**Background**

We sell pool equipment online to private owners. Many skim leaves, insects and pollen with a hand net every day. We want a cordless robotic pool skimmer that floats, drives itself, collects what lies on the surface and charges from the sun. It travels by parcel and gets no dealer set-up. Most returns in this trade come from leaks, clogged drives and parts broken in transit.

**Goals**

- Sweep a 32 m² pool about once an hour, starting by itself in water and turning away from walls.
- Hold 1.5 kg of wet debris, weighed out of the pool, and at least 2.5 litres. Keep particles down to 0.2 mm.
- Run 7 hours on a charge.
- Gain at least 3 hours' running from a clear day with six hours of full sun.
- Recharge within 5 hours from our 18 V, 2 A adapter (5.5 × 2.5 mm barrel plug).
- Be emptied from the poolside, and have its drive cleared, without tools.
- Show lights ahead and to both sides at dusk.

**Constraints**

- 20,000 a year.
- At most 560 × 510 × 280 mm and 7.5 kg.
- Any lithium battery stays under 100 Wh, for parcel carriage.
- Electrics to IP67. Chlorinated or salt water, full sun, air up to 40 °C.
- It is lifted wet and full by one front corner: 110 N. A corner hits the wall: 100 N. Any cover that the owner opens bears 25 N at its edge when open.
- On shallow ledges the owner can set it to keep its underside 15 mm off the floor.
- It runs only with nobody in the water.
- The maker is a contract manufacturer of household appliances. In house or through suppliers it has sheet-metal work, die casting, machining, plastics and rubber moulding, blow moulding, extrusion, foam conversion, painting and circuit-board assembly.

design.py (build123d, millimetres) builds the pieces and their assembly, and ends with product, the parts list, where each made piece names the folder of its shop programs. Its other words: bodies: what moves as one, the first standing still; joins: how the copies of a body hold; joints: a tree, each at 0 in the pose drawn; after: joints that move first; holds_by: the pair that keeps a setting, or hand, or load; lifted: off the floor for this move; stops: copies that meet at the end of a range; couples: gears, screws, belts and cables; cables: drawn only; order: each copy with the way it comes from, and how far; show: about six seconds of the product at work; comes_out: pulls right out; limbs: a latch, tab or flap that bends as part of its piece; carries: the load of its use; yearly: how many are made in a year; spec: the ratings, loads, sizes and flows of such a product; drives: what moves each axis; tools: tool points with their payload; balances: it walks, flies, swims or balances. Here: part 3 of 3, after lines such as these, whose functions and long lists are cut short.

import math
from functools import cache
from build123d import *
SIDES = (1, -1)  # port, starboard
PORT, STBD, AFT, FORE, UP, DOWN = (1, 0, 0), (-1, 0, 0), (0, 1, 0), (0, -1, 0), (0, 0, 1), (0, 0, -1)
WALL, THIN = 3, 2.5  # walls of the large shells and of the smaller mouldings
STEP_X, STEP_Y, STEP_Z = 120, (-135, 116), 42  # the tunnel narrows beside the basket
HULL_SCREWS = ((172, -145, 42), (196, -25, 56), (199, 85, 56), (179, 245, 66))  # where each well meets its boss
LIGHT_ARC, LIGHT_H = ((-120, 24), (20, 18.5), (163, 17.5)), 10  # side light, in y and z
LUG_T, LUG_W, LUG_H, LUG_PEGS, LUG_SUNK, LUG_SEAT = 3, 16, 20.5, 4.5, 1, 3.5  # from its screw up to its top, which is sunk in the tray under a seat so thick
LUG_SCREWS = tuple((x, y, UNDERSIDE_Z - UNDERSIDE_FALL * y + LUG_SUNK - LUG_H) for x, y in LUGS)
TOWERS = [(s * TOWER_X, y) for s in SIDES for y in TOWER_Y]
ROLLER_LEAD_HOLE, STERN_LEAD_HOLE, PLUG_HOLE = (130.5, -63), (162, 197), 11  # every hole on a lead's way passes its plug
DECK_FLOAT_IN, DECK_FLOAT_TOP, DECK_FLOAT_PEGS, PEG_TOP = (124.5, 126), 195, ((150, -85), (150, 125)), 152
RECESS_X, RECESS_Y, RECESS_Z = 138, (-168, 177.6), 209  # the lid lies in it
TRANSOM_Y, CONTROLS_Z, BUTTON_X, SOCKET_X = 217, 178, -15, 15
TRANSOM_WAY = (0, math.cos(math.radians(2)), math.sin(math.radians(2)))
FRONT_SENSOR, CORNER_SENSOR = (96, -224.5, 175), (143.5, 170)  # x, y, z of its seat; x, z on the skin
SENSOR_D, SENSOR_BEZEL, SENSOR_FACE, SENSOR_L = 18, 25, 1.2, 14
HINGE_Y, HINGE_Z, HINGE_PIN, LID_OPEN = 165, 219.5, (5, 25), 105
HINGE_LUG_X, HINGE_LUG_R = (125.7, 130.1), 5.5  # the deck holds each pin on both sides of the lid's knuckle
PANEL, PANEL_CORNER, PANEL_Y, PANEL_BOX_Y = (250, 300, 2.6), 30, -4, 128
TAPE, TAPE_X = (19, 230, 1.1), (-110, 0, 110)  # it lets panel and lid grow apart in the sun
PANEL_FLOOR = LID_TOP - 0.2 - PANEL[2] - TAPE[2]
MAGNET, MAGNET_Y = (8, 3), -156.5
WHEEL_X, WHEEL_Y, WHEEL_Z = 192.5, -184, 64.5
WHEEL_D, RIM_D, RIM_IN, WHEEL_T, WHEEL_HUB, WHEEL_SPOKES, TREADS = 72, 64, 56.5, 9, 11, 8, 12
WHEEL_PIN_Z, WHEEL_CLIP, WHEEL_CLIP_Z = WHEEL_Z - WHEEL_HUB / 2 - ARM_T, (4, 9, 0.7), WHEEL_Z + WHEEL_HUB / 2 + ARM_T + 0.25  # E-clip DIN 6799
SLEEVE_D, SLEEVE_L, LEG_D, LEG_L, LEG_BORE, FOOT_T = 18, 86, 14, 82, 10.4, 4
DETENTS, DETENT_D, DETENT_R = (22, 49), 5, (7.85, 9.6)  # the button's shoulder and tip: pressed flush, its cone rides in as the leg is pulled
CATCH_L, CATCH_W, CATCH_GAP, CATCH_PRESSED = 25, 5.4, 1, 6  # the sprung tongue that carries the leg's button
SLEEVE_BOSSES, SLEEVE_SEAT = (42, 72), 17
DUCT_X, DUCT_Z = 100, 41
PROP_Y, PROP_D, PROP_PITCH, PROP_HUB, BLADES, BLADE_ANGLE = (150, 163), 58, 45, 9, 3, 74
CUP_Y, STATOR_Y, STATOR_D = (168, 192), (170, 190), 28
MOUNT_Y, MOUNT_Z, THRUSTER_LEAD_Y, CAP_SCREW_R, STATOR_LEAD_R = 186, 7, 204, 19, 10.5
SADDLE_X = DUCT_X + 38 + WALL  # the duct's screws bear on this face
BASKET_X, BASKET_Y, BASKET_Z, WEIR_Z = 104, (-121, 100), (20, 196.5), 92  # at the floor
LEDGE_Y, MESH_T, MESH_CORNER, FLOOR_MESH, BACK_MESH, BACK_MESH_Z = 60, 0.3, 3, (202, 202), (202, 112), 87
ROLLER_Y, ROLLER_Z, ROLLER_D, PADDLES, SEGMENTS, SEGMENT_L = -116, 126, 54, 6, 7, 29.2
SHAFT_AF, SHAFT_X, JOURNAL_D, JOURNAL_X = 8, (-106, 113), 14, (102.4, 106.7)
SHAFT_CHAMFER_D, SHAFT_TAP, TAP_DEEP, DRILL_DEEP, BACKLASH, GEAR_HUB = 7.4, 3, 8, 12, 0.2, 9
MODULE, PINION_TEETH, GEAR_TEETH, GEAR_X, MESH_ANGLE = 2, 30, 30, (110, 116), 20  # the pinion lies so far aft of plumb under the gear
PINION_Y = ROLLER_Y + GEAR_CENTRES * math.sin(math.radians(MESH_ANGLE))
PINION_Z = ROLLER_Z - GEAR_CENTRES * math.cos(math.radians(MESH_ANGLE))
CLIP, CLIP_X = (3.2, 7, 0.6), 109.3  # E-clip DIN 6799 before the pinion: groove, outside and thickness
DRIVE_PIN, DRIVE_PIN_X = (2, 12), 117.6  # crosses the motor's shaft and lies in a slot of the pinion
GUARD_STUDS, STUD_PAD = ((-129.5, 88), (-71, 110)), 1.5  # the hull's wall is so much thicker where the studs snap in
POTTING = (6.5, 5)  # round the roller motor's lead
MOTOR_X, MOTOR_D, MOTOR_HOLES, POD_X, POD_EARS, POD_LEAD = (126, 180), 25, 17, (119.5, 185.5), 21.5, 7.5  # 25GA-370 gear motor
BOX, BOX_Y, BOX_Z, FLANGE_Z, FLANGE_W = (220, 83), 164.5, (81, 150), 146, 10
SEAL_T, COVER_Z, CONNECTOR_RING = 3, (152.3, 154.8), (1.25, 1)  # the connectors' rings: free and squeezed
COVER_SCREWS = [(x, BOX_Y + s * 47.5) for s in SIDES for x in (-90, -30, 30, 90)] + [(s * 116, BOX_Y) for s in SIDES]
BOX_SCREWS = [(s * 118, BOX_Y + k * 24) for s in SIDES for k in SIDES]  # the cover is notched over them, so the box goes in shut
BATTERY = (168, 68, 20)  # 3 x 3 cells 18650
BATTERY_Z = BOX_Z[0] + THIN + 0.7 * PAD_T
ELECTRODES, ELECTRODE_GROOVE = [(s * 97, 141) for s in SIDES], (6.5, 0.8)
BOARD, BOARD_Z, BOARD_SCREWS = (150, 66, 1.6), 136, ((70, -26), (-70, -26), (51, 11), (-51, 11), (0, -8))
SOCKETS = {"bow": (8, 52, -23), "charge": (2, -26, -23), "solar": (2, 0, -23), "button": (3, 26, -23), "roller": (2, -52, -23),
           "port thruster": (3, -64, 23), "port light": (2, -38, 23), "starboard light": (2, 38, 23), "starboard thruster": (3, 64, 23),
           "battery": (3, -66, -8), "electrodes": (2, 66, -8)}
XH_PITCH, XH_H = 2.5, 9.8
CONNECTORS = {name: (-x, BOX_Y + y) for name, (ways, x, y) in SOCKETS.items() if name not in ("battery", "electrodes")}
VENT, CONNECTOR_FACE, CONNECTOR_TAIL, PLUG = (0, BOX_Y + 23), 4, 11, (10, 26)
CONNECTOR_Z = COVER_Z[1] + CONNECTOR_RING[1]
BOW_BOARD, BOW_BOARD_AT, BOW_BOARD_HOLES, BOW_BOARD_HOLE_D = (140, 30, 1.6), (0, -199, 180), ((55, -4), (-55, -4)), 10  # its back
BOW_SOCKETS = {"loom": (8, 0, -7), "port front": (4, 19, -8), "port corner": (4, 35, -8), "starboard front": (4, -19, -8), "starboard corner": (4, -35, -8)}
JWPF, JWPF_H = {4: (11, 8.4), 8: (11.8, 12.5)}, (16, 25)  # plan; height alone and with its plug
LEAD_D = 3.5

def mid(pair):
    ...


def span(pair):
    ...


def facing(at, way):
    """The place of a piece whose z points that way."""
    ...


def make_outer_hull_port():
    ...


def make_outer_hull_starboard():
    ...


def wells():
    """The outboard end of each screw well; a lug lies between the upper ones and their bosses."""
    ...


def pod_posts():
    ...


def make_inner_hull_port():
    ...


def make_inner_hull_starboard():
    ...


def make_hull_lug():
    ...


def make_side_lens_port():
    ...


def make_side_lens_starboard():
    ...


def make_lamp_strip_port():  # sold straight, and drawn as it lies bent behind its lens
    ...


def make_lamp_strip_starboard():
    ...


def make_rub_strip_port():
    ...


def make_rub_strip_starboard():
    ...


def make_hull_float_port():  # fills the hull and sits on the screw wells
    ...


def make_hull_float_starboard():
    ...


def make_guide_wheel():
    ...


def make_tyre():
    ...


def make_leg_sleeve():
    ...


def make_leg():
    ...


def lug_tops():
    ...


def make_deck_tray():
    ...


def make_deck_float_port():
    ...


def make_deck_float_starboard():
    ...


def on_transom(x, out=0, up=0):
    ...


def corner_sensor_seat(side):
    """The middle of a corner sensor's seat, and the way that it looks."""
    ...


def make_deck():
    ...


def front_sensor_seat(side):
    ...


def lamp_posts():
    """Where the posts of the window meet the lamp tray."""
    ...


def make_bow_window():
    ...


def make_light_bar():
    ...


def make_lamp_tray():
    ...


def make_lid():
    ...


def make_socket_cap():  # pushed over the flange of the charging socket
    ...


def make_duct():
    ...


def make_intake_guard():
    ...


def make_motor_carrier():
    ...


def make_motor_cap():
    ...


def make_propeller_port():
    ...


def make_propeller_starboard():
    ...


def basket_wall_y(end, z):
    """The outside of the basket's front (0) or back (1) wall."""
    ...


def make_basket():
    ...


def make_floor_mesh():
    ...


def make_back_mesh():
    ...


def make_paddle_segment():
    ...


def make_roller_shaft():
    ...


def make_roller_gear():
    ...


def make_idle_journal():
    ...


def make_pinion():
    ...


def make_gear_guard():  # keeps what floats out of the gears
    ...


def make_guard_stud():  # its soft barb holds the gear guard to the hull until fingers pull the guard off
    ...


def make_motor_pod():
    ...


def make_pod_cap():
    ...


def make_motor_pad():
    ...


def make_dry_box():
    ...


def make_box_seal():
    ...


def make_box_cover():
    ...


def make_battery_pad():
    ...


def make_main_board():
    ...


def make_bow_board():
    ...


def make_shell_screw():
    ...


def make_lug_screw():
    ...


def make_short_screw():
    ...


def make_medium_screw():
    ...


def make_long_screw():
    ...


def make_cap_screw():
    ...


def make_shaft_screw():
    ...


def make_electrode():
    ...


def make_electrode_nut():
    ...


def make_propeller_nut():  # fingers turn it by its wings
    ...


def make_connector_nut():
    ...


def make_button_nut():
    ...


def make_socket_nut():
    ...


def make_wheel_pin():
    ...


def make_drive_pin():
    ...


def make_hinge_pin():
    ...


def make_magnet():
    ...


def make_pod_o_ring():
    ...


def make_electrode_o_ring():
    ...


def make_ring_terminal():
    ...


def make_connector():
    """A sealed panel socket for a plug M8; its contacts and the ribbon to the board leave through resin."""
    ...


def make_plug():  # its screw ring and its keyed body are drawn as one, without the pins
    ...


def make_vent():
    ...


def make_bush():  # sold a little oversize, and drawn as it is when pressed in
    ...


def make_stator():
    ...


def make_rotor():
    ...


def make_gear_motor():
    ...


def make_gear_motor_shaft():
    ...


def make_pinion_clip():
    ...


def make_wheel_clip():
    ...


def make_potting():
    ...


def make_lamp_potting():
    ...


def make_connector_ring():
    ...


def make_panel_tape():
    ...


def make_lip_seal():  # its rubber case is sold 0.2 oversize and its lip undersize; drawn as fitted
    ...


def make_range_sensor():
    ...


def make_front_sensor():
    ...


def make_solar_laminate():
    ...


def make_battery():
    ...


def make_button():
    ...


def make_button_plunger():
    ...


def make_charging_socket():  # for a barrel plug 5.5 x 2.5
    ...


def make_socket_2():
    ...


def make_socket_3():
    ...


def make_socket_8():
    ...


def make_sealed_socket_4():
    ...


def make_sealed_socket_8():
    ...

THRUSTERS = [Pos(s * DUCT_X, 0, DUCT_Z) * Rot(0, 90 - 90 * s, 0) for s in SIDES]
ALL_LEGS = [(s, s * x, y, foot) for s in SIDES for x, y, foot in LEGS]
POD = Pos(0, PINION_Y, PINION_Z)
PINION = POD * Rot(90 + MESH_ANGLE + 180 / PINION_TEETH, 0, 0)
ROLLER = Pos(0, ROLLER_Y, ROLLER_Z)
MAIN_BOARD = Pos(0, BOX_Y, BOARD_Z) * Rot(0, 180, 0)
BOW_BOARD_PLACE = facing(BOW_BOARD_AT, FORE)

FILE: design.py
BUTTON, SOCKET = (facing(on_transom(x), TRANSOM_WAY) for x in (BUTTON_X, SOCKET_X))


def sockets(board, table, ways):
    """Where a board's sockets with so many ways stand."""
    return [board * Pos(x, y, BOARD[2]) for n, x, y in table.values() if n == ways]


def connectors(ways, up=0):
    """Where the cover's connectors with so many ways stand."""
    return [Pos(x, y, CONNECTOR_Z + up) for name, (x, y) in CONNECTORS.items() if SOCKETS[name][0] == ways]


def well_screws(ends):
    return [facing((s * (at.X - THIN), at.Y, at.Z), (-s, 0, 0)) for s in SIDES for at in ends]


def sleeve_screws(z):
    return [facing((x + s * (SLEEVE_SEAT + WALL), y, foot + z), (s, 0, 0)) for s, x, y, foot in ALL_LEGS]


def copies(make, places):
    part = make()
    return [place * part for place in places]


if __name__ == "__main__":
    assembly = Compound(children=[
        Pos() * make_deck_tray(),  # Deck tray-1
        Pos() * make_deck(),  # Deck-1
        Pos() * make_outer_hull_port(),  # Outer hull port-1
        Pos() * make_outer_hull_starboard(),  # Outer hull starboard-1
        Pos() * make_inner_hull_port(),  # Inner hull port-1
        Pos() * make_inner_hull_starboard(),  # Inner hull starboard-1
        Pos() * make_hull_float_port(),  # Hull float port-1
        Pos() * make_hull_float_starboard(),  # Hull float starboard-1
        Pos() * make_deck_float_port(),  # Deck float port-1
        Pos() * make_deck_float_starboard(),  # Deck float starboard-1
        Pos() * make_side_lens_port(),  # Side lens port-1
        Pos() * make_side_lens_starboard(),  # Side lens starboard-1
        Pos() * make_lamp_strip_port(),  # Lamp strip port-1
        Pos() * make_lamp_strip_starboard(),  # Lamp strip starboard-1
        Pos() * make_rub_strip_port(),  # Rub strip port-1
        Pos() * make_rub_strip_starboard(),  # Rub strip starboard-1
        *copies(make_shell_screw, well_screws(wells()[:len(HULL_SCREWS)])),  # Hull screw
        *copies(make_lug_screw, well_screws(wells()[len(HULL_SCREWS):])),  # Lug screw
        *copies(make_hull_lug, [Pos(s * x, y, z) * Rot(0, 0, 90 - 90 * s) for s in SIDES for x, y, z in LUG_SCREWS]),  # Hull lug
        *copies(make_shell_screw, [Pos(at + Vector(0, 0, LUG_SEAT)) for at in lug_tops()]),  # Tray screw
        *copies(make_guide_wheel, [Pos(s * WHEEL_X, WHEEL_Y, WHEEL_Z) for s in SIDES]),  # Guide wheel
        *copies(make_tyre, [Pos(s * WHEEL_X, WHEEL_Y, WHEEL_Z) for s in SIDES]),  # Tyre
        *copies(make_wheel_pin, [Pos(s * WHEEL_X, WHEEL_Y, WHEEL_PIN_Z) for s in SIDES]),  # Wheel pin
        *copies(make_wheel_clip, [Pos(s * WHEEL_X, WHEEL_Y, WHEEL_CLIP_Z) * Rot(0, 0, 90 + 90 * s) for s in SIDES]),  # Wheel clip
        *copies(make_leg_sleeve, [Pos(x, y, foot) * Rot(0, 0, 90 - 90 * s) for s, x, y, foot in ALL_LEGS]),  # Leg sleeve
        *copies(make_leg, [Pos(x, y, foot) * Rot(0, 0, 180 * (y > 0)) for s, x, y, foot in ALL_LEGS]),  # Leg
        *copies(make_long_screw, sleeve_screws(SLEEVE_BOSSES[0])),  # Leg screw
        *copies(make_short_screw, sleeve_screws(SLEEVE_BOSSES[1])),  # Sleeve screw
        *copies(make_duct, THRUSTERS),  # Duct
        *copies(make_intake_guard, THRUSTERS),  # Intake guard
        *copies(make_motor_carrier, THRUSTERS),  # Motor carrier
        *copies(make_motor_cap, THRUSTERS),  # Motor cap
        *copies(make_stator, THRUSTERS),  # Stator
        *copies(make_rotor, THRUSTERS),  # Rotor
        *copies(make_bush, [t * facing((0, y, 0), way) for t in THRUSTERS for y, way in zip(CUP_Y, (AFT, FORE))]),  # Bush
        *copies(make_cap_screw, [t * facing((0, CUP_Y[0] - THIN, s * CAP_SCREW_R), FORE) for t in THRUSTERS for s in SIDES]),  # Cap screw
        THRUSTERS[0] * make_propeller_port(),  # Propeller port-1
        THRUSTERS[1] * make_propeller_starboard(),  # Propeller starboard-1
        *copies(make_propeller_nut, [t * facing((0, PROP_Y[0], 0), FORE) for t in THRUSTERS]),  # Propeller nut
        *copies(make_long_screw, [t * facing((SADDLE_X - DUCT_X, MOUNT_Y, s * MOUNT_Z), PORT) for t in THRUSTERS for s in SIDES]),  # Duct screw
        POD * make_motor_pod(),  # Motor pod-1
        POD * make_pod_cap(),  # Pod cap-1
        POD * facing((POD_X[1] - 1.3, 0, 0), PORT) * make_pod_o_ring(),  # Pod O-ring-1
        POD * facing((POD_X[1], 0, -POD_LEAD), PORT) * make_potting(),  # Potting-1
        POD * make_lip_seal(),  # Lip seal-1
        POD * make_gear_motor(),  # Gear motor-1
        POD * facing((MOTOR_X[1], 0, 0), PORT) * make_motor_pad(),  # Motor pad-1
        PINION * make_gear_motor_shaft(),  # Gear motor shaft-1
        PINION * Pos(DRIVE_PIN_X, 0, -DRIVE_PIN[1] / 2) * make_drive_pin(),  # Drive pin-1
        PINION * make_pinion(),  # Pinion-1
        POD * facing((CLIP_X, 0, 0), PORT) * make_pinion_clip(),  # Pinion clip-1
        *copies(make_medium_screw, [facing(at + Vector(2 * THIN, 0, 0), PORT) for at in pod_posts()]),  # Pod screw
        Pos() * make_gear_guard(),  # Gear guard-1
        *copies(make_guard_stud, [facing((STEP_X - THIN, y, z), STBD) for y, z in GUARD_STUDS]),  # Guard stud
        Pos() * make_basket(),  # Basket-1
        Pos(0, mid(BASKET_Y), BASKET_Z[0] + THIN) * make_floor_mesh(),  # Floor mesh-1
        Pos(0, basket_wall_y(1, BACK_MESH_Z) - THIN, BACK_MESH_Z) * Rot(89, 0, 0) * make_back_mesh(),  # Back mesh-1
        ROLLER * Rot(MESH_ANGLE - 90, 0, 0) * make_roller_shaft(),  # Roller shaft-1
        *copies(make_paddle_segment, [ROLLER * Rot(MESH_ANGLE - 90, 0, 0) * Pos(SEGMENT_L * (k - (SEGMENTS - 1) / 2), 0, 0) for k in range(SEGMENTS)]),  # Paddle segment
        ROLLER * Rot(MESH_ANGLE - 90, 0, 0) * make_roller_gear(),  # Roller gear-1
        ROLLER * Rot(MESH_ANGLE - 90, 0, 0) * Rot(0, 0, 180) * make_idle_journal(),  # Idle journal-1
        *copies(make_shaft_screw, [ROLLER * facing((GEAR_X[1], 0, 0), PORT), ROLLER * facing((SHAFT_X[0] - THIN, 0, 0), STBD)]),  # Shaft screw
        Pos() * make_dry_box(),  # Dry box-1
        *copies(make_shell_screw, [Pos(x, y, FLANGE_Z) for x, y in BOX_SCREWS]),  # Box screw
        *copies(make_electrode, [facing((x, y, BOX_Z[0]), DOWN) for x, y in ELECTRODES]),  # Electrode
        *copies(make_electrode_o_ring, [Pos(x, y, BOX_Z[0] + ELECTRODE_GROOVE[1] / 2) for x, y in ELECTRODES]),  # Electrode O-ring
        *copies(make_ring_terminal, [Pos(x, y, BOX_Z[0] + THIN) for x, y in ELECTRODES]),  # Ring terminal
        *copies(make_electrode_nut, [Pos(x, y, BOX_Z[0] + THIN + 0.8) for x, y in ELECTRODES]),  # Electrode nut
        Pos(0, BOX_Y, BOX_Z[0] + THIN) * make_battery_pad(),  # Battery pad-1
        Pos(0, BOX_Y, BATTERY_Z) * make_battery(),  # Battery-1
        Pos() * make_box_seal(),  # Box seal-1
        Pos() * make_box_cover(),  # Box cover-1
        *copies(make_long_screw, [Pos(x, y, COVER_Z[1]) for x, y in COVER_SCREWS]),  # Cover screw
        *copies(make_connector_ring, [Pos(x, y, COVER_Z[1]) for x, y in (*CONNECTORS.values(), VENT)]),  # Connector ring
        *copies(make_connector, connectors(2)),  # Connector 2
        *copies(make_connector, connectors(3)),  # Connector 3
        *copies(make_connector, connectors(8)),  # Connector 8
        *copies(make_plug, connectors(2, CONNECTOR_FACE)),  # Plug 2
        *copies(make_plug, connectors(3, CONNECTOR_FACE)),  # Plug 3
        *copies(make_plug, connectors(8, CONNECTOR_FACE)),  # Plug 8
        Pos(*VENT, CONNECTOR_Z) * make_vent(),  # Vent-1
        *copies(make_connector_nut, [facing((x, y, COVER_Z[0]), DOWN) for x, y in (*CONNECTORS.values(), VENT)]),  # Connector nut
        MAIN_BOARD * make_main_board(),  # Main board-1
        BOW_BOARD_PLACE * make_bow_board(),  # Bow board-1
        BOW_BOARD_PLACE * make_lamp_tray(),  # Lamp tray-1
        BOW_BOARD_PLACE * make_lamp_potting(),  # Lamp potting-1
        *copies(make_socket_2, sockets(MAIN_BOARD, SOCKETS, 2)),  # Socket 2
        *copies(make_socket_3, sockets(MAIN_BOARD, SOCKETS, 3)),  # Socket 3
        *copies(make_socket_8, sockets(MAIN_BOARD, SOCKETS, 8)),  # Socket 8
        *copies(make_sealed_socket_4, sockets(BOW_BOARD_PLACE, BOW_SOCKETS, 4)),  # Sealed socket 4
        *copies(make_sealed_socket_8, sockets(BOW_BOARD_PLACE, BOW_SOCKETS, 8)),  # Sealed socket 8
        *copies(make_short_screw, [MAIN_BOARD * Pos(x, y, BOARD[2]) for x, y in BOARD_SCREWS] + [facing(at + Vector(0, THIN, 0), AFT) for at in lamp_posts()]),  # Board screw
        Pos() * make_bow_window(),  # Bow window-1
        Pos() * make_light_bar(),  # Light bar-1
        *copies(make_front_sensor, [facing(at, FORE) for at, look in map(front_sensor_seat, SIDES)]),  # Front sensor
        *copies(make_range_sensor, [Plane(at, z_dir=look).location for at, look in map(corner_sensor_seat, SIDES)]),  # Corner sensor
        BUTTON * make_button(),  # Button-1
        BUTTON * make_button_plunger(),  # Button plunger-1
        BUTTON * facing((0, 0, -WALL), DOWN) * make_button_nut(),  # Button nut-1
        SOCKET * make_charging_socket(),  # Charging socket-1
        SOCKET * facing((0, 0, -WALL), DOWN) * make_socket_nut(),  # Socket nut-1
        SOCKET * make_socket_cap(),  # Socket cap-1
        *copies(make_shell_screw, [Pos(x, y, RECESS_Z) for x, y in TOWERS]),  # Deck screw
        Pos() * make_lid(),  # Lid-1
        *copies(make_panel_tape, [Pos(x, PANEL_Y, PANEL_FLOOR) for x in TAPE_X]),  # Panel tape
        Pos(0, PANEL_Y, PANEL_FLOOR + TAPE[2]) * make_solar_laminate(),  # Solar laminate-1
        *copies(make_magnet, [Pos(0, MAGNET_Y, RECESS_Z), Pos(0, MAGNET_Y, RECESS_Z + MAGNET[1] + 0.1)]),  # Magnet
        *copies(make_hinge_pin, [facing((s * HINGE_LUG_X[0], HINGE_Y, HINGE_Z), (s, 0, 0)) for s in SIDES]),  # Hinge pin
    ])


# ---------------------------------------------------------------- product

def named(piece, first, last=None):
    return [f"{piece}-{k}" for k in range(first, (last or first) + 1)]


def put(what, way=None, travel=30, **more):
    return {"put": [what] if isinstance(what, str) else what, **({"from": list(way), "travel": travel} if way else {}), **more}


def made(folder, material, finish, **more):
    return {"folder": folder, "material": material, "finish": finish, **more}


def bought(name, material, finish, grams, **more):
    return {"bought": name, "material": material, "finish": finish, "grams": grams, **more}


def thread(male, d, pitch, start, end):
    return [{"male": male, "d": d, "pitch": pitch, "from": list(start), "to": list(end)}]


def screw(name):
    return {"bought": name, "material": "stainless steel 316", "finish": "stainless steel"}


def lead(d, *points, finish="black rubber"):
    """A cable through points (x, y, z, direction), on the frame unless a body's name leads the point."""
    return {"d": d, "finish": finish, "through": [[p[0], list(p[1:4]), list(p[4])] if isinstance(p[0], str) else ["frame", list(p[:3]), list(p[3])] for p in points]}


def to_plug(name):
    """The end of a lead, in its plug on the dry box."""
    return *CONNECTORS[name], CONNECTOR_Z + CONNECTOR_FACE + PLUG[1], DOWN


def ribbon(name):
    """From a connector round the board's edge to its socket."""
    x, y = CONNECTORS[name]
    out = math.copysign(1, y - BOX_Y)
    edge = BOX_Y + out * (BOARD[1] / 2 + 3)
    return lead(1.3, (x, y, CONNECTOR_Z - CONNECTOR_TAIL, DOWN), (x, mid((y, edge)), BOARD_Z + 4, (0, out, 0)), (x, edge, BOARD_Z - 2, DOWN), (x, edge, PLUG_Z, DOWN),
                (x, mid((y, edge)), PLUG_Z - 6.5, (0, -out, 0)), (x, y, PLUG_Z, UP), finish="grey plastic")


def gallery(s, name):
    """Aft over the deck float, and between two towers to the dry box."""
    x, y = CONNECTORS[name]
    return (s * 141, -30, GALLERY_Z, AFT), (s * 141, 100, GALLERY_Z, AFT), (s * 121, 120, GALLERY_Z, (-s, 0, 0)), (x + s * 13, y - 4, GALLERY_Z + 1, (-s, 0.3, 0)), to_plug(name)


def bow_plug(name, way=AFT):
    ways, x, z = BOW_SOCKETS[name]
    return x, BOW_BOARD_AT[1] - BOW_BOARD[2] - JWPF_H[1], BOW_BOARD_AT[2] + z, way

def side_leads(s, side):
    out, inboard, (hole_x, hole_y) = (s, 0, 0), (-s, 0, 0), STERN_LEAD_HOLE
    thruster, light = CONNECTORS[f"{side} thruster"], CONNECTORS[f"{side} light"]
    front, look = corner_sensor_seat(s)
    back = front - look * SENSOR_L
    return [
        lead(LEAD_D, (s * (DUCT_X + STATOR_LEAD_R), STATOR_Y[1] + 4, DUCT_Z, AFT), (s * (DUCT_X + STATOR_LEAD_R + 11), THRUSTER_LEAD_Y + 1, DUCT_Z, out), (s * SADDLE_X, THRUSTER_LEAD_Y + 1, DUCT_Z, out),
             (s * (hole_x - 1), hole_y + 1, 62, UP), (s * (hole_x - 3), hole_y - 2, 105, UP), (s * (hole_x - 3), hole_y - 2, 170, UP), (s * 145, hole_y - 4, 184, inboard),
             (thruster[0] + s * 11, thruster[1], GALLERY_Z, inboard), to_plug(f"{side} thruster")),
        lead(LEAD_D, (s * 200, LIGHT_ARC[2][0] + 3, 21.5, (-0.2 * s, 1, 0.4)), (s * 178, hole_y, 55, (-0.4 * s, 0.1, 1)), (s * (hole_x - 2), hole_y + 3, 105, UP), (s * (hole_x - 2), hole_y + 3, 170, UP),
             (s * 145, hole_y + 3, 184, inboard), (s * 80, hole_y + 2, GALLERY_Z, inboard), (light[0] + s * 11, light[1] + 3, GALLERY_Z, (-s, -0.3, 0)), to_plug(f"{side} light")),
        lead(2.5, (s * FRONT_SENSOR[0], FRONT_SENSOR[1] + SENSOR_L, FRONT_SENSOR[2], AFT), (s * 90, -201, 167, (-0.6 * s, 0, -0.8)), (s * 76, -210, 156, (-0.7 * s, -0.7, -0.1)), (s * 40, -228, 156, (-s, -0.3, 0.1)),
             (s * 24, -234, 165, (-0.6 * s, 0, 0.8)), bow_plug(f"{side} front")),
        lead(2.5, (*back, tuple(-look)), (s * 119, -194.5, 159.5, (-0.87 * s, 0, -0.5)), (s * 103, -201, 153, (-0.75 * s, -0.63, -0.15)), (s * 85, -220, 153, (-0.9 * s, -0.3, 0.2)),
             (s * 43, -234, 168, (-0.9 * s, 0, 0.45)), bow_plug(f"{side} corner")),
    ]


def thruster_steps(k, side):
    return {"group": f"{side} thruster", "steps": [
        put(f"Motor carrier-{k}"), put(f"Bush-{2 * k}", FORE), put([f"Stator-{k}", f"Rotor-{k}"], FORE, 40),
        {"group": f"{side} motor cap", "steps": [put(f"Motor cap-{k}"), put(f"Bush-{2 * k - 1}", AFT, 10)]}, put(f"@{side} motor cap", FORE), put(named("Cap screw", 2 * k - 1, 2 * k), FORE, 20),
        put(f"Propeller {side}-1", FORE), put(f"Propeller nut-{k}", FORE, 10), put(f"Duct-{k}", FORE, 90), put(f"Intake guard-{k}", FORE, 65)]}


def hull_steps(k, s, side):
    out, inboard = (s, 0, 0), (-s, 0, 0)
    inner = [put(f"Inner hull {side}-1"), thruster_steps(k, side), put(f"@{side} thruster", inboard), put(named("Duct screw", 2 * k - 1, 2 * k), out)]
    for n in (2 * k - 1, 2 * k):
        inner += [{"group": f"leg {n}", "steps": [put(f"Leg sleeve-{n}"), put(f"Leg-{n}", DOWN, 90)]}, put(f"@leg {n}", inboard), put([f"Leg screw-{n}", f"Sleeve screw-{n}"], out)]
    if s > 0:
        inner += [{"group": "roller drive", "steps": [put("Motor pod-1"), put("Lip seal-1", STBD, 10), put(["Gear motor-1", "Gear motor shaft-1"], PORT, 80), put("Motor pad-1", PORT, 10), put("Pod O-ring-1", PORT, 10), put("Pod cap-1", PORT, 10),
                                                      put("Potting-1", in_place="poured"), put("Drive pin-1", tuple(Plane(PINION).z_dir), 15)]},
                  put("@roller drive", PORT, 95), put(named("Pod screw", 1, 2), PORT, 20), put("Pinion-1", STBD, 15), put("Pinion clip-1", FORE, 8)]
    outer = [put(f"Outer hull {side}-1"), put(f"Side lens {side}-1", out), put(f"Lamp strip {side}-1", inboard, 60), put(f"Rub strip {side}-1", out),
             {"group": f"{side} wheel", "steps": [put(f"Guide wheel-{k}"), put(f"Tyre-{k}", in_place="poured")]},
             put(f"@{side} wheel", out, 60), put(f"Wheel pin-{k}", DOWN, 25), put(f"Wheel clip-{k}", out, 15)]
    lugs, shell_screws, lug_screws, tray_screws = (named(piece, 4 * k - 3, 4 * k) for piece in ("Hull lug", "Hull screw", "Lug screw", "Tray screw"))
    closing = [put(lugs, out, 10), put(f"Hull float {side}-1", out, 100), {"group": f"{side} outer hull", "steps": outer}, put(f"@{side} outer hull", out, 80), put(shell_screws + lug_screws, inboard, 95)]
    if s > 0:
        closing += [put("Gear guard-1", STBD), put(named("Guard stud", 1, 2), STBD, 20)]
    return [{"group": f"{side} hull", "steps": inner + closing}, put(f"@{side} hull", DOWN, 50), put(tray_screws, UP, 20)]


SIDE_NAMES = ("port", "starboard")
TRANSOM_IN = tuple(-Vector(TRANSOM_WAY))
PLUG_Z, GALLERY_Z = BOARD_Z - BOARD[2] - XH_H, DECK_FLOAT_TOP + 2.5
GREY, PALE, DARK, BLACK = "#9a9c98 plastic", "#b9bbb8 plastic", "#5f6463 plastic", "#262b2d plastic"
MAIN_SOCKETS = named("Socket 2", 1, 6) + named("Socket 3", 1, 4) + ["Socket 8-1"]
BOW_SOCKET_COPIES = named("Sealed socket 4", 1, 4) + ["Sealed socket 8-1"]
PLUGS = {name: f"Plug {ways}-{k}" for ways in (2, 3, 8) for k, name in enumerate((name for name in CONNECTORS if SOCKETS[name][0] == ways), 1)}
DECK_LEADS = ("bow", "button", "charge")
THRUSTER_MOTOR = "wet-rotor brushless motor 28 x 20, 12 V 5 W, 2000 rpm, potted stator, 4 mm stainless shaft"
GEAR_MOTOR = "gear motor 25GA-370, 12 V 1.5 W, 78:1 gearbox, 77 rpm, 0.18 N m, long 4 mm shaft with cross hole and clip groove"
PUSH_BUTTON = "panel push button 16 mm, latching, changeover, flush, 3 A, potted at the back with its lead, IP67"
SENSOR = "sealed ultrasonic range sensor 40 kHz, triggered, 3.3 V 10 mA, IP67"
LAMP_STRIP = "blue LED strip potted in polyurethane, 12 V 1.2 W, IP68"

product = {
    "name": "Solar robotic pool skimmer",
    "yearly": 20000,
    "balances": True,
    "pieces": {
        "Deck tray": made("deck_tray", "ASA", GREY),
        "Deck": made("deck", "ASA", GREY),
        **{f"{piece} {side}": made(f"{piece} {side}".lower().replace(" ", "_"), material, finish) for side in SIDE_NAMES for piece, material, finish in (
            ("Outer hull", "ASA", GREY), ("Inner hull", "ASA", GREY), ("Hull float", "foam", "#3c3f40 foam"), ("Deck float", "foam", "#3c3f40 foam"),
            ("Side lens", "PC", "#2455ff plastic"), ("Rub strip", "TPE", "#1c2021 rubber"), ("Propeller", "PA6-GF30", PALE))},
        **{f"Lamp strip {side}": bought(LAMP_STRIP, "polyurethane", "white plastic", 9) for side in SIDE_NAMES},
        "Hull lug": made("hull_lug", "ASA", GREY),
        "Guide wheel": made("guide_wheel", "PP", PALE),
        "Tyre": made("tyre", "TPE", "#2a2f30 rubber"),
        "Wheel pin": screw("headed pin 5 x 22, knurled, with clip groove"),
        "Wheel clip": screw("DIN6799 4"),
        "Leg sleeve": made("leg_sleeve", "ASA", PALE),
        "Leg": made("leg", "ASA", PALE),
        "Duct": made("duct", "ASA", GREY),
        "Intake guard": made("intake_guard", "ASA", DARK),
        "Motor carrier": made("motor_carrier", "ASA", DARK),
        "Motor cap": made("motor_cap", "ASA", DARK),
        "Stator": bought(THRUSTER_MOTOR, "epoxy", "black plastic", 48),
        "Rotor": bought(THRUSTER_MOTOR, "stainless steel 316", "stainless steel", 20, threads=thread(True, 3, 0.5, (0, PROP_Y[0], 0), (0, PROP_Y[0] - 5.5, 0))),
        "Bush": bought("flanged plain bush 4 x 5.5 x 4, flange 9.5, plastic", "acetal (POM)", "black plastic", 0.2),
        "Propeller nut": bought("wing nut M3, nylon, 18 across, blind, with self-locking thread", "PA6", "black plastic", 0.6, threads=thread(False, 3, 0.5, (0, 0, 0), (0, 0, 6))),
        "Motor pod": made("motor_pod", "ASA", BLACK),
        "Pod cap": made("pod_cap", "ASA", BLACK),
        "Pod O-ring": {"bought": "ORING 26x1.5", "material": "rubber EPDM"},
        "Lip seal": bought("rotary shaft seal 4 x 12 x 4, FKM, stainless spring", "rubber FKM", "black rubber", 0.8),
        "Gear motor": bought(GEAR_MOTOR, "steel", "zinc steel", 88),
        "Gear motor shaft": bought(GEAR_MOTOR, "stainless steel 304", "stainless steel", 3),
        "Pinion": made("pinion", "acetal (POM)", BLACK),
        "Pinion clip": screw("DIN6799 3.2"),
        "Drive pin": screw("ISO2338 2x12"),
        "Motor pad": made("motor_pad", "foam", "black foam"),
        "Gear guard": made("gear_guard", "ASA", BLACK),
        "Guard stud": made("guard_stud", "TPE", "#1c2021 rubber"),
        "Potting": bought("polyurethane potting resin", "polyurethane", "black plastic", 0.15),
        "Basket": made("basket", "PP", BLACK),
        "Floor mesh": made("floor_mesh", "PP", "#6f7778 plastic"),
        "Back mesh": made("back_mesh", "PP", "#6f7778 plastic"),
        "Roller shaft": made("roller_shaft", "stainless steel 316", "stainless steel", threads=[t for x, s in zip(SHAFT_X, SIDES) for t in thread(False, 3, 0.5, (x, 0, 0), (x + s * TAP_DEEP, 0, 0))]),
        "Paddle segment": made("paddle_segment", "TPE", "#394144 rubber"),
        "Roller gear": made("roller_gear", "acetal (POM)", BLACK),
        "Idle journal": made("idle_journal", "acetal (POM)", BLACK),
        "Shaft screw": screw("ISO7045 M3x8"),  # with a locking patch on its thread
        "Dry box": made("dry_box", "ASA", GREY),
        "Box seal": made("box_seal", "silicone", "black rubber"),
        "Box cover": made("box_cover", "ASA", GREY),
        "Electrode": screw("ISO7045 M4x10"),
        "Electrode O-ring": {"bought": "ORING 4x1", "material": "rubber EPDM"},
        "Electrode nut": screw("ISO10511 M4"),
        "Ring terminal": bought("ring terminal M4, tinned, flag", "copper", "tin", 0.6),
        "Battery pad": made("battery_pad", "foam", "black foam"),
        "Battery": bought("lithium-ion pack 11.1 V 7800 mAh, nine cells 18650, with protection board and thermistor", "PVC", "#1f6fd0 plastic", 450),
        **{f"Connector {n}": bought(f"sealed panel socket for a plug M8, {n} ways, {amps} A, nylon, M12 x 1.5, potted, with ribbon lead, IP67", "PA6", "black plastic", 3,
                                    threads=thread(True, 12, 1.5, (0, 0, 0), (0, 0, -8)) + thread(False, 8, 1, (0, 0, CONNECTOR_FACE), (0, 0, CONNECTOR_FACE - 7))) for n, amps in ((2, 3), (3, 3), (8, 1.5))},
        **{f"Plug {n}": bought(f"sealed cable plug M8, {n} ways, keyed, nylon, IP67", "PA6", "black plastic", 3, threads=thread(True, 8, 1, (0, 0, 0), (0, 0, -6.5))) for n in (2, 3, 8)},
        "Vent": bought("screw-in vent M12 x 1.5 with PTFE membrane, IP68", "PA6", "black plastic", 1.8, threads=thread(True, 12, 1.5, (0, 0, 0), (0, 0, -8))),
        "Connector ring": bought("sealing ring M12, 15 x 12.2 x 1.25", "rubber EPDM", "black rubber", 0.1),
        "Connector nut": bought("locknut M12 x 1.5, nylon", "PA6", "black plastic", 1, threads=thread(False, 12, 1.5, (0, 0, 0), (0, 0, 4.5))),
        "Main board": made("main_board", "FR4", "green"),
        "Bow board": made("bow_board", "FR4", "green"),
        **{f"Socket {n}": bought(f"JST XH socket with its plug, {n} ways, 3 A", "PA6", "white plastic", 0.3 * n) for n in (2, 3, 8)},
        **{f"Sealed socket {n}": bought(f"JST JWPF sealed socket with its plug, {n} ways, 3 A, IPX7", "PBT", "white plastic", 0.5 * n) for n in JWPF},
        "Lamp tray": made("lamp_tray", "ASA", BLACK),
        "Lamp potting": bought("clear, soft, light-fast potting resin for lamps", "polyurethane", "clear", 25),
        "Bow window": made("bow_window", "PC", "#15191b plastic"),
        "Light bar": made("light_bar", "PC", "#f4fbe8 plastic"),
        "Front sensor": bought(SENSOR, "aluminium", "#23262b paint", 12),
        "Corner sensor": bought(SENSOR, "aluminium", "#77756f paint", 12),
        "Button": bought(PUSH_BUTTON, "stainless steel 316", "stainless steel", 13.7, threads=thread(True, 16, 1, (0, 0, 0), (0, 0, -15))),
        "Button plunger": bought(PUSH_BUTTON, "stainless steel 316", "stainless steel", 2.3),
        "Button nut": bought("panel nut M16 x 1", "nickel brass", "nickel", 2.4, threads=thread(False, 16, 1, (0, 0, 0), (0, 0, 3))),
        "Charging socket": bought("sealed DC charging socket for a plug 5.5 x 2.5, M12 x 1, 24 V 5 A, potted at the back with its lead, IP67", "PA6", "black plastic", 2.6, threads=thread(True, 12, 1, (0, 0, 0), (0, 0, -14))),
        "Socket nut": bought("panel nut M12 x 1", "nickel brass", "nickel", 2.1, threads=thread(False, 12, 1, (0, 0, 0), (0, 0, 4.3))),
        "Socket cap": made("socket_cap", "silicone", "black rubber"),
        "Lid": made("lid", "ASA", GREY),
        "Solar laminate": bought("solar panel 18 V 13 W, 300 x 250, 36 cells under ETFE on a glass-fibre board", "FR4", "#10162b paint", 310),
        "Panel tape": bought("double-sided acrylic foam tape 19 x 1.1", "acrylic", "grey plastic", 3.5),
        "Magnet": {"bought": "MAGNET 8x3", "finish": "black paint"},  # grade N52, epoxy-coated against the pool's water; the pair holds 14 N
        "Hinge pin": screw("knurled pin 5 x 25"),
        **{piece: screw("TAPPING 3.5x13") for piece in ("Hull screw", "Tray screw", "Box screw", "Deck screw")},
        **{piece: screw("TAPPING 2.9x9.5") for piece in ("Sleeve screw", "Board screw")},
        **{piece: screw("TAPPING 2.9x16") for piece in ("Leg screw", "Duct screw", "Cover screw")},
        "Lug screw": screw("TAPPING 3.5x16"),
        "Pod screw": screw("TAPPING 2.9x13"),
        "Cap screw": screw("TAPPING 2.2x9.5"),
    },
    "bodies": {
        "frame": ["Deck tray-1"],
        **{f"{side} rotor": [f"Rotor-{k}", f"Propeller {side}-1", f"Propeller nut-{k}"] for k, side in enumerate(SIDE_NAMES, 1)},
        **{f"{side} wheel": [f"Guide wheel-{k}", f"Tyre-{k}"] for k, side in enumerate(SIDE_NAMES, 1)},
        **{f"leg {n}": [f"Leg-{n}"] for n in range(1, 5)},
        "pinion": ["Pinion-1", "Gear motor shaft-1", "Drive pin-1", "Pinion clip-1"],
        "basket": ["Basket-1", "Floor mesh-1", "Back mesh-1"],
        "roller": ["Roller shaft-1", *named("Paddle segment", 1, SEGMENTS), "Roller gear-1", "Idle journal-1", *named("Shaft screw", 1, 2)],
        "lid": ["Lid-1", "Solar laminate-1", *named("Panel tape", 1, len(TAPE_X)), "Magnet-2"],
        "button": ["Button plunger-1"],
    },
    "joins": [
        *[join for k, side in enumerate(SIDE_NAMES, 1) for join in (
            [f"Side lens {side}-1", f"Outer hull {side}-1", "glue"], [f"Lamp strip {side}-1", f"Side lens {side}-1", "glue"], [f"Rub strip {side}-1", f"Outer hull {side}-1", "snap"],
            [f"Tyre-{k}", f"Guide wheel-{k}", "overmould"], [f"Wheel pin-{k}", f"Outer hull {side}-1", "press"], [f"Wheel clip-{k}", f"Wheel pin-{k}", "snap"], [f"Intake guard-{k}", f"Duct-{k}", "snap"],
            [f"Bush-{2 * k - 1}", f"Motor cap-{k}", "press"], [f"Bush-{2 * k}", f"Motor carrier-{k}", "press"], [f"Front sensor-{k}", "Bow window-1", "glue"], [f"Corner sensor-{k}", "Deck-1", "glue"],
            [f"Hinge pin-{k}", "Deck-1", "press"], [f"Deck float {side}-1", "Deck tray-1", "press"], [f"Hull float {side}-1", f"Inner hull {side}-1", "press"])],
        *[[stud, other, "snap"] for stud in named("Guard stud", 1, 2) for other in ("Gear guard-1", "Inner hull port-1")],
        ["Lip seal-1", "Motor pod-1", "press"], ["Potting-1", "Pod cap-1", "glue"], ["Pinion clip-1", "Gear motor shaft-1", "snap"],
        ["Battery pad-1", "Dry box-1", "glue"], ["Floor mesh-1", "Basket-1", "weld"], ["Back mesh-1", "Basket-1", "weld"],
        ["Bow window-1", "Deck-1", "glue"], ["Light bar-1", "Bow window-1", "glue"], ["Socket cap-1", "Charging socket-1", "press"],
        *[[tape, other, "glue"] for tape in named("Panel tape", 1, len(TAPE_X)) for other in ("Lid-1", "Solar laminate-1")],
        ["Lamp potting-1", "Lamp tray-1", "glue"], ["Lamp potting-1", "Bow board-1", "glue"], ["Magnet-1", "Deck-1", "glue"], ["Magnet-2", "Lid-1", "glue"],
        *[[copy, "Main board-1", "solder"] for copy in MAIN_SOCKETS], *[[copy, "Bow board-1", "solder"] for copy in BOW_SOCKET_COPIES],
    ],
    "joints": [
        *[{"name": f"{side} propeller", "type": "hinge", "on": "frame", "moves": f"{side} rotor", "at": [s * DUCT_X, mid(CUP_Y), DUCT_Z], "axis": [0, -s, 0]} for s, side in zip(SIDES, SIDE_NAMES)],
        *[{"name": f"{side} guide wheel", "type": "hinge", "on": "frame", "moves": f"{side} wheel", "at": [s * WHEEL_X, WHEEL_Y, WHEEL_Z], "axis": list(UP)} for s, side in zip(SIDES, SIDE_NAMES)],
        {"name": "roller drive", "type": "hinge", "on": "frame", "moves": "pinion", "at": [MOTOR_X[0], PINION_Y, PINION_Z], "axis": list(STBD)},
        {"name": "lid", "type": "hinge", "on": "frame", "moves": "lid", "at": [0, HINGE_Y, HINGE_Z], "axis": list(STBD), "range": [0, LID_OPEN]},
        {"name": "basket", "type": "slide", "on": "frame", "moves": "basket", "at": [0, 0, BASKET_Z[1]], "axis": list(UP), "range": [0, 210], "comes_out": True, "holds_by": "hand", "after": {"lid": LID_OPEN}},
        {"name": "roller", "type": "hinge", "on": "basket", "moves": "roller", "at": [0, ROLLER_Y, ROLLER_Z], "axis": list(PORT)},
        *[{"name": f"leg {n}", "type": "slide", "on": "frame", "moves": f"leg {n}", "at": [x, y, foot + DETENTS[1]], "axis": list(DOWN), "range": [0, span(DETENTS)], "lifted": True,
           "after": {f"catch {n}": CATCH_PRESSED}, "holds_by": [f"Leg-{n}", f"Leg sleeve-{n}"]} for n, (s, x, y, foot) in enumerate(ALL_LEGS, 1)],
        {"name": "button", "type": "slide", "on": "frame", "moves": "button", "at": [BUTTON_X, TRANSOM_Y, CONTROLS_Z], "axis": list(TRANSOM_IN), "range": [0, 2.5]},
    ],
    "stops": [{"joint": "lid", "at": 0, "between": ["Lid-1", "Deck-1"]}, {"joint": "lid", "at": LID_OPEN, "between": ["Lid-1", "Deck-1"]}, {"joint": "basket", "at": 0, "between": ["Basket-1", "Deck tray-1"]},
              *[{"joint": f"leg {n}", "at": at, "between": [f"Leg-{n}", f"{stop}-{n}"]} for n in range(1, 5) for at, stop in ((0, "Leg sleeve"), (span(DETENTS), "Leg screw"))]],
    "couples": [{"follows": "roller", "drive": "roller drive", "ratio": PINION_TEETH / GEAR_TEETH, "between": ["Roller gear-1", "Pinion-1"]}],
    "limbs": [{"name": f"catch {n}", "of": f"Leg-{n}", "box": [[-CATCH_W / 2 - 0.2, -SLEEVE_D, DETENTS[1] - CATCH_L], [CATCH_W / 2 + 0.2, 0, DETENTS[1] + CATCH_W / 2 + 0.2]],
               "at": [x, y + math.copysign(mid((LEG_BORE, LEG_D)) / 2, y), foot + DETENTS[1] - CATCH_L], "axis": list(PORT if y > 0 else STBD), "range": [0, CATCH_PRESSED]} for n, (s, x, y, foot) in enumerate(ALL_LEGS, 1)],
    "drives": [
        *[{"joint": f"{side} propeller", "by": [f"Stator-{k}", f"Rotor-{k}"], "rated": 0.02, "peak": 0.045, "speed": 12000, "brake": False} for k, side in enumerate(SIDE_NAMES, 1)],
        {"joint": "roller drive", "by": ["Gear motor-1", "Gear motor shaft-1"], "rated": 0.18, "peak": 0.3, "speed": 460, "brake": False},
    ],
    "tools": [{"on": "Basket-1", "at": [0, mid(BASKET_Y), BASKET_Z[0] + 40], "payload_kg": 1.5}],  # wet leaves, as they weigh out of the pool; in the flooded basket the water bears them
    "carries": [{"on": ["Basket-1"], "newtons": 15}],
    # Supply. PACK: 11.1 V from the battery, 3 A, through its protection board and fuse F1. SUN: 15 V 0.7 A from the hot solar panel, or 18 V 2 A from the wall adapter, into the charger U5.
    # DRIVE: PACK behind the switch Q1, which the transom button opens, so that motors, lights, sensors and controller are all dead; only the charger stays on the pack, at 10 microamps.
    # 3.3 V 0.5 A from DRIVE by U6. LAMPS: DRIVE through Q3 and the resettable fuse F2, 0.3 A. SENSORS: 3.3 V through Q4 and the resettable fuse F3, 40 mA.
    # Port and starboard thruster (0.5 A, 1.2 A peak): sensorless drivers U3 and U2, which U1 sets up over I2C and watches by their tacho outputs; three-core leads.
    # Roller motor (0.3 A): H-bridge U4, two-core lead; it limits the motor to 0.5 A, and U1 reads its shunt and backs the roller out of a jam.
    # Side lights (0.1 A each) and light bar: LAMPS, two-core leads and the bow loom. Four range sensors: U1 triggers them in turn and reads one echo line, through the bow board and its loom.
    # Water electrodes and the pack's thermistor: inputs of U1 and U5. There is no brake and no encoder.
    "cables": [
        *[cable for s, side in zip(SIDES, SIDE_NAMES) for cable in side_leads(s, side)],
        lead(LEAD_D, (MOTOR_X[1] + 3.5, PINION_Y, PINION_Z - POD_LEAD, PORT), (POD_X[1] + POTTING[1], PINION_Y, PINION_Z - POD_LEAD, PORT), (POD_X[1] + POTTING[1] + 10.5, PINION_Y + 11, 60, (0, 1, -0.2)),
             (POD_X[1] + POTTING[1], PINION_Y + 22, PINION_Z - 12, STBD), (ROLLER_LEAD_HOLE[0] + 11, ROLLER_LEAD_HOLE[1], PINION_Z - 12, STBD), (*ROLLER_LEAD_HOLE, PINION_Z - 1, UP), (*ROLLER_LEAD_HOLE, 186, UP),
             (ROLLER_LEAD_HOLE[0] + 5, ROLLER_LEAD_HOLE[1] + 11, GALLERY_Z, (0.4, 1, 0)), *gallery(1, "roller")),
        lead(4, bow_plug("loom", FORE), (-6, -235, 163, (-0.45, 0.15, -0.9)), (-16, -225, 148, (-0.5, 0.85, -0.1)), (-60, -205, 147, (-1, 0.2, 0)), (-96, -199, 146, STBD), (-114, -204, 162, (-0.3, -0.1, 1)),
             (-118, -196, 190, (-0.3, 0.6, 0.7)), (-129, -176, GALLERY_Z, (-0.4, 0.9, 0)), (-141, -125, GALLERY_Z, AFT), *gallery(-1, "bow")),
        *[lead(LEAD_D, (*on_transom(x, -tail), TRANSOM_IN), (1.3 * x, 166, 187, (0, -0.5, 0.85)), (CONNECTORS[name][0], 152, GALLERY_Z, FORE), to_plug(name))
          for name, x, tail in (("button", BUTTON_X, 34), ("charge", SOCKET_X, 21))],
        lead(LEAD_D, ("lid", 15, PANEL_BOX_Y, 220.5, PORT), (28, PANEL_BOX_Y, 219, PORT), (44, 143, 214, AFT), (28, 159, 206, STBD), (8, 151, GALLERY_Z + 2, (-0.6, -0.75, -0.25)), to_plug("solar")),  # a loop for the lid's swing
        *map(ribbon, CONNECTORS),
        # The leads of battery and electrodes are looped, so that they are plugged with the cover lying beside the box.
        *[lead(1.8, (BATTERY[0] / 2, BOX_Y - 8 + XH_PITCH * k, 97, PORT), (100, BOX_Y - 8 + XH_PITCH * k, 110, UP), (100, BOX_Y - 8 + XH_PITCH * k, 138, UP), (93, BOX_Y - 8 + XH_PITCH * k, 145, STBD),
               (86, BOX_Y - 8 + XH_PITCH * k, 138, DOWN), (76 - XH_PITCH * k / 2, BOX_Y - 8 + XH_PITCH * k, 112, STBD), (-SOCKETS["battery"][1] - XH_PITCH * k, BOX_Y - 8, PLUG_Z, UP), finish=f"{colour} plastic")
          for k, colour in ((1, "red"), (0, "black"), (-1, "white"))],
        *[lead(1.5, (x, y + 7, BOX_Z[0] + THIN + 7.8, UP), *([(x, y + 7, 138, UP), (x + 6, y + 7, 144, PORT), (x + 12, y + 7, 138, DOWN), (-75, BOX_Y - 10, 114, PORT)] if x < 0 else
                                                             [(x - 12, y + 3, 109, STBD), (0, y + 9, 109, STBD), (-56, BOX_Y - 8, 114, STBD)]),
               (-SOCKETS["electrodes"][1] + x / 80, BOX_Y - 8, PLUG_Z, UP), finish="yellow plastic") for x, y in ELECTRODES],
    ],
    # Each hull and the dry box are closed and tested on the bench. The hulls' leads are plugged before the deck goes on, those of deck and lid through the opening under the lid.
    # A thruster's plug is wired on once its lead has passed the motor's cup.
    "order": [
        put("Deck tray-1"),
        *[step for k, (s, side) in enumerate(zip(SIDES, SIDE_NAMES), 1) for step in hull_steps(k, s, side)],
        {"group": "dry box", "steps": [
            put("Dry box-1"), put(named("Electrode O-ring", 1, 2), DOWN, 10), put(named("Electrode", 1, 2), DOWN, 15), put(named("Ring terminal", 1, 2), UP, 75), put(named("Electrode nut", 1, 2), UP, 75),
            put("Battery pad-1", UP, 75), put("Battery-1", UP, 75),
            {"group": "box cover", "steps": [put("Box cover-1"), put("Box seal-1", DOWN, 50), put(named("Connector ring", 1, 10), UP, 5), put([plug.replace("Plug", "Connector") for plug in PLUGS.values()] + ["Vent-1"], UP, 15),
                                             put(named("Connector nut", 1, 10), DOWN, 15), {"group": "main board", "steps": [put("Main board-1"), put(MAIN_SOCKETS, DOWN, 10)]}, put("@main board", DOWN),
                                             put(named("Board screw", 1, 5), DOWN, 15)]},
            put("@box cover", UP, 55), put(named("Cover screw", 1, 10), UP, 20)]},
        put("@dry box", UP, 125), put(named("Box screw", 1, 4), UP, 25), put([f"Deck float {side}-1" for side in SIDE_NAMES], UP, 100),
        put([plug for name, plug in PLUGS.items() if name not in (*DECK_LEADS, "solar")], UP, 10),
        {"group": "deck", "steps": [
            put("Deck-1"),
            {"group": "bow window", "steps": [put("Bow window-1"), put("Light bar-1", FORE)]},
            put("@bow window", path=[[0, 45, 0], [0, 0, -90]]), put(named("Front sensor", 1, 2), FORE), *[put(f"Corner sensor-{k}", tuple(corner_sensor_seat(s)[1]), 25) for k, s in enumerate(SIDES, 1)],
            {"group": "lamp", "steps": [put("Lamp tray-1"), {"group": "bow board", "steps": [put("Bow board-1"), put(BOW_SOCKET_COPIES, FORE, 10)]}, put("@bow board", FORE, 15), put("Lamp potting-1", in_place="poured")]},
            put("@lamp", path=[[0, 45, 0], [0, 0, -90]]), put(named("Board screw", 6, 7), AFT, 20),
            put(["Button-1", "Button plunger-1"], TRANSOM_WAY, 40), put("Button nut-1", TRANSOM_IN, 35), put("Charging socket-1", TRANSOM_WAY), put("Socket nut-1", TRANSOM_IN, 25), put("Socket cap-1", TRANSOM_WAY, 10),
            put("Magnet-1", UP, 20)]},
        put("@deck", UP, 100), put(named("Deck screw", 1, 8), UP, 35), put([PLUGS[name] for name in DECK_LEADS], UP, 80),
        {"group": "basket", "steps": [
            put("Basket-1"), put("Floor mesh-1", UP, 210), put("Back mesh-1", path=[[0, -5, 0], [0, 0, 200]]),
            {"group": "paddles", "steps": [put("Paddle segment-1"), *[put(f"Paddle segment-{k}", PORT) for k in range(2, SEGMENTS + 1)]]}, put("@paddles", UP, 100), put("Roller shaft-1", PORT, 225),
            put("Roller gear-1", PORT, 15), put("Idle journal-1", STBD, 15), put("Shaft screw-1", PORT, 15), put("Shaft screw-2", STBD, 15)]},
        put("@basket", UP, 215),
        {"group": "lid", "steps": [put("Lid-1"), put(named("Panel tape", 1, len(TAPE_X)), UP, 10), put("Solar laminate-1", UP, 15), put("Magnet-2", DOWN, 10)]},
        put(PLUGS["solar"], UP, 80), put("@lid", UP), put("Hinge pin-1", PORT, 40), put("Hinge pin-2", STBD, 40),
    ],
    "show": [
        {"light": True, "seconds": 0.4},
        {"move": {"port propeller": 2160, "starboard propeller": 2160, "roller drive": 720}, "seconds": 2, "steady": True},
        {"move": {"port propeller": 3240, "starboard propeller": 1080, "roller drive": 1080, "port guide wheel": 360, "starboard guide wheel": -180}, "seconds": 1.2, "steady": True},
        {"move": {"lid": LID_OPEN}, "seconds": 0.8}, {"move": {"basket": 150}, "seconds": 0.7}, {"move": {"basket": 0}, "seconds": 0.6}, {"move": {"lid": 0}, "seconds": 0.7},
    ],
    # Hulls and deck flood and drain; every electric part in them is boxed, potted or sealed by itself.
    "spec": {"size": [457, 505, 230], "grams": 6500, "volts": 11.1, "watts": 12, "ip": 67, "run_hours": 7,
             "loads": [{"on": "Guide wheel-1", "newtons": 110, "way": list(UP), "at": [WHEEL_X, WHEEL_Y, WHEEL_Z]},  # the machine is lifted by one wheel, wet and full
                       {"on": "Tyre-1", "newtons": 100, "way": list(AFT), "at": [WHEEL_X, WHEEL_Y - WHEEL_D / 2, WHEEL_Z]},  # it runs into the pool's wall
                       {"joint": "lid", "newtons": 25}]},
}
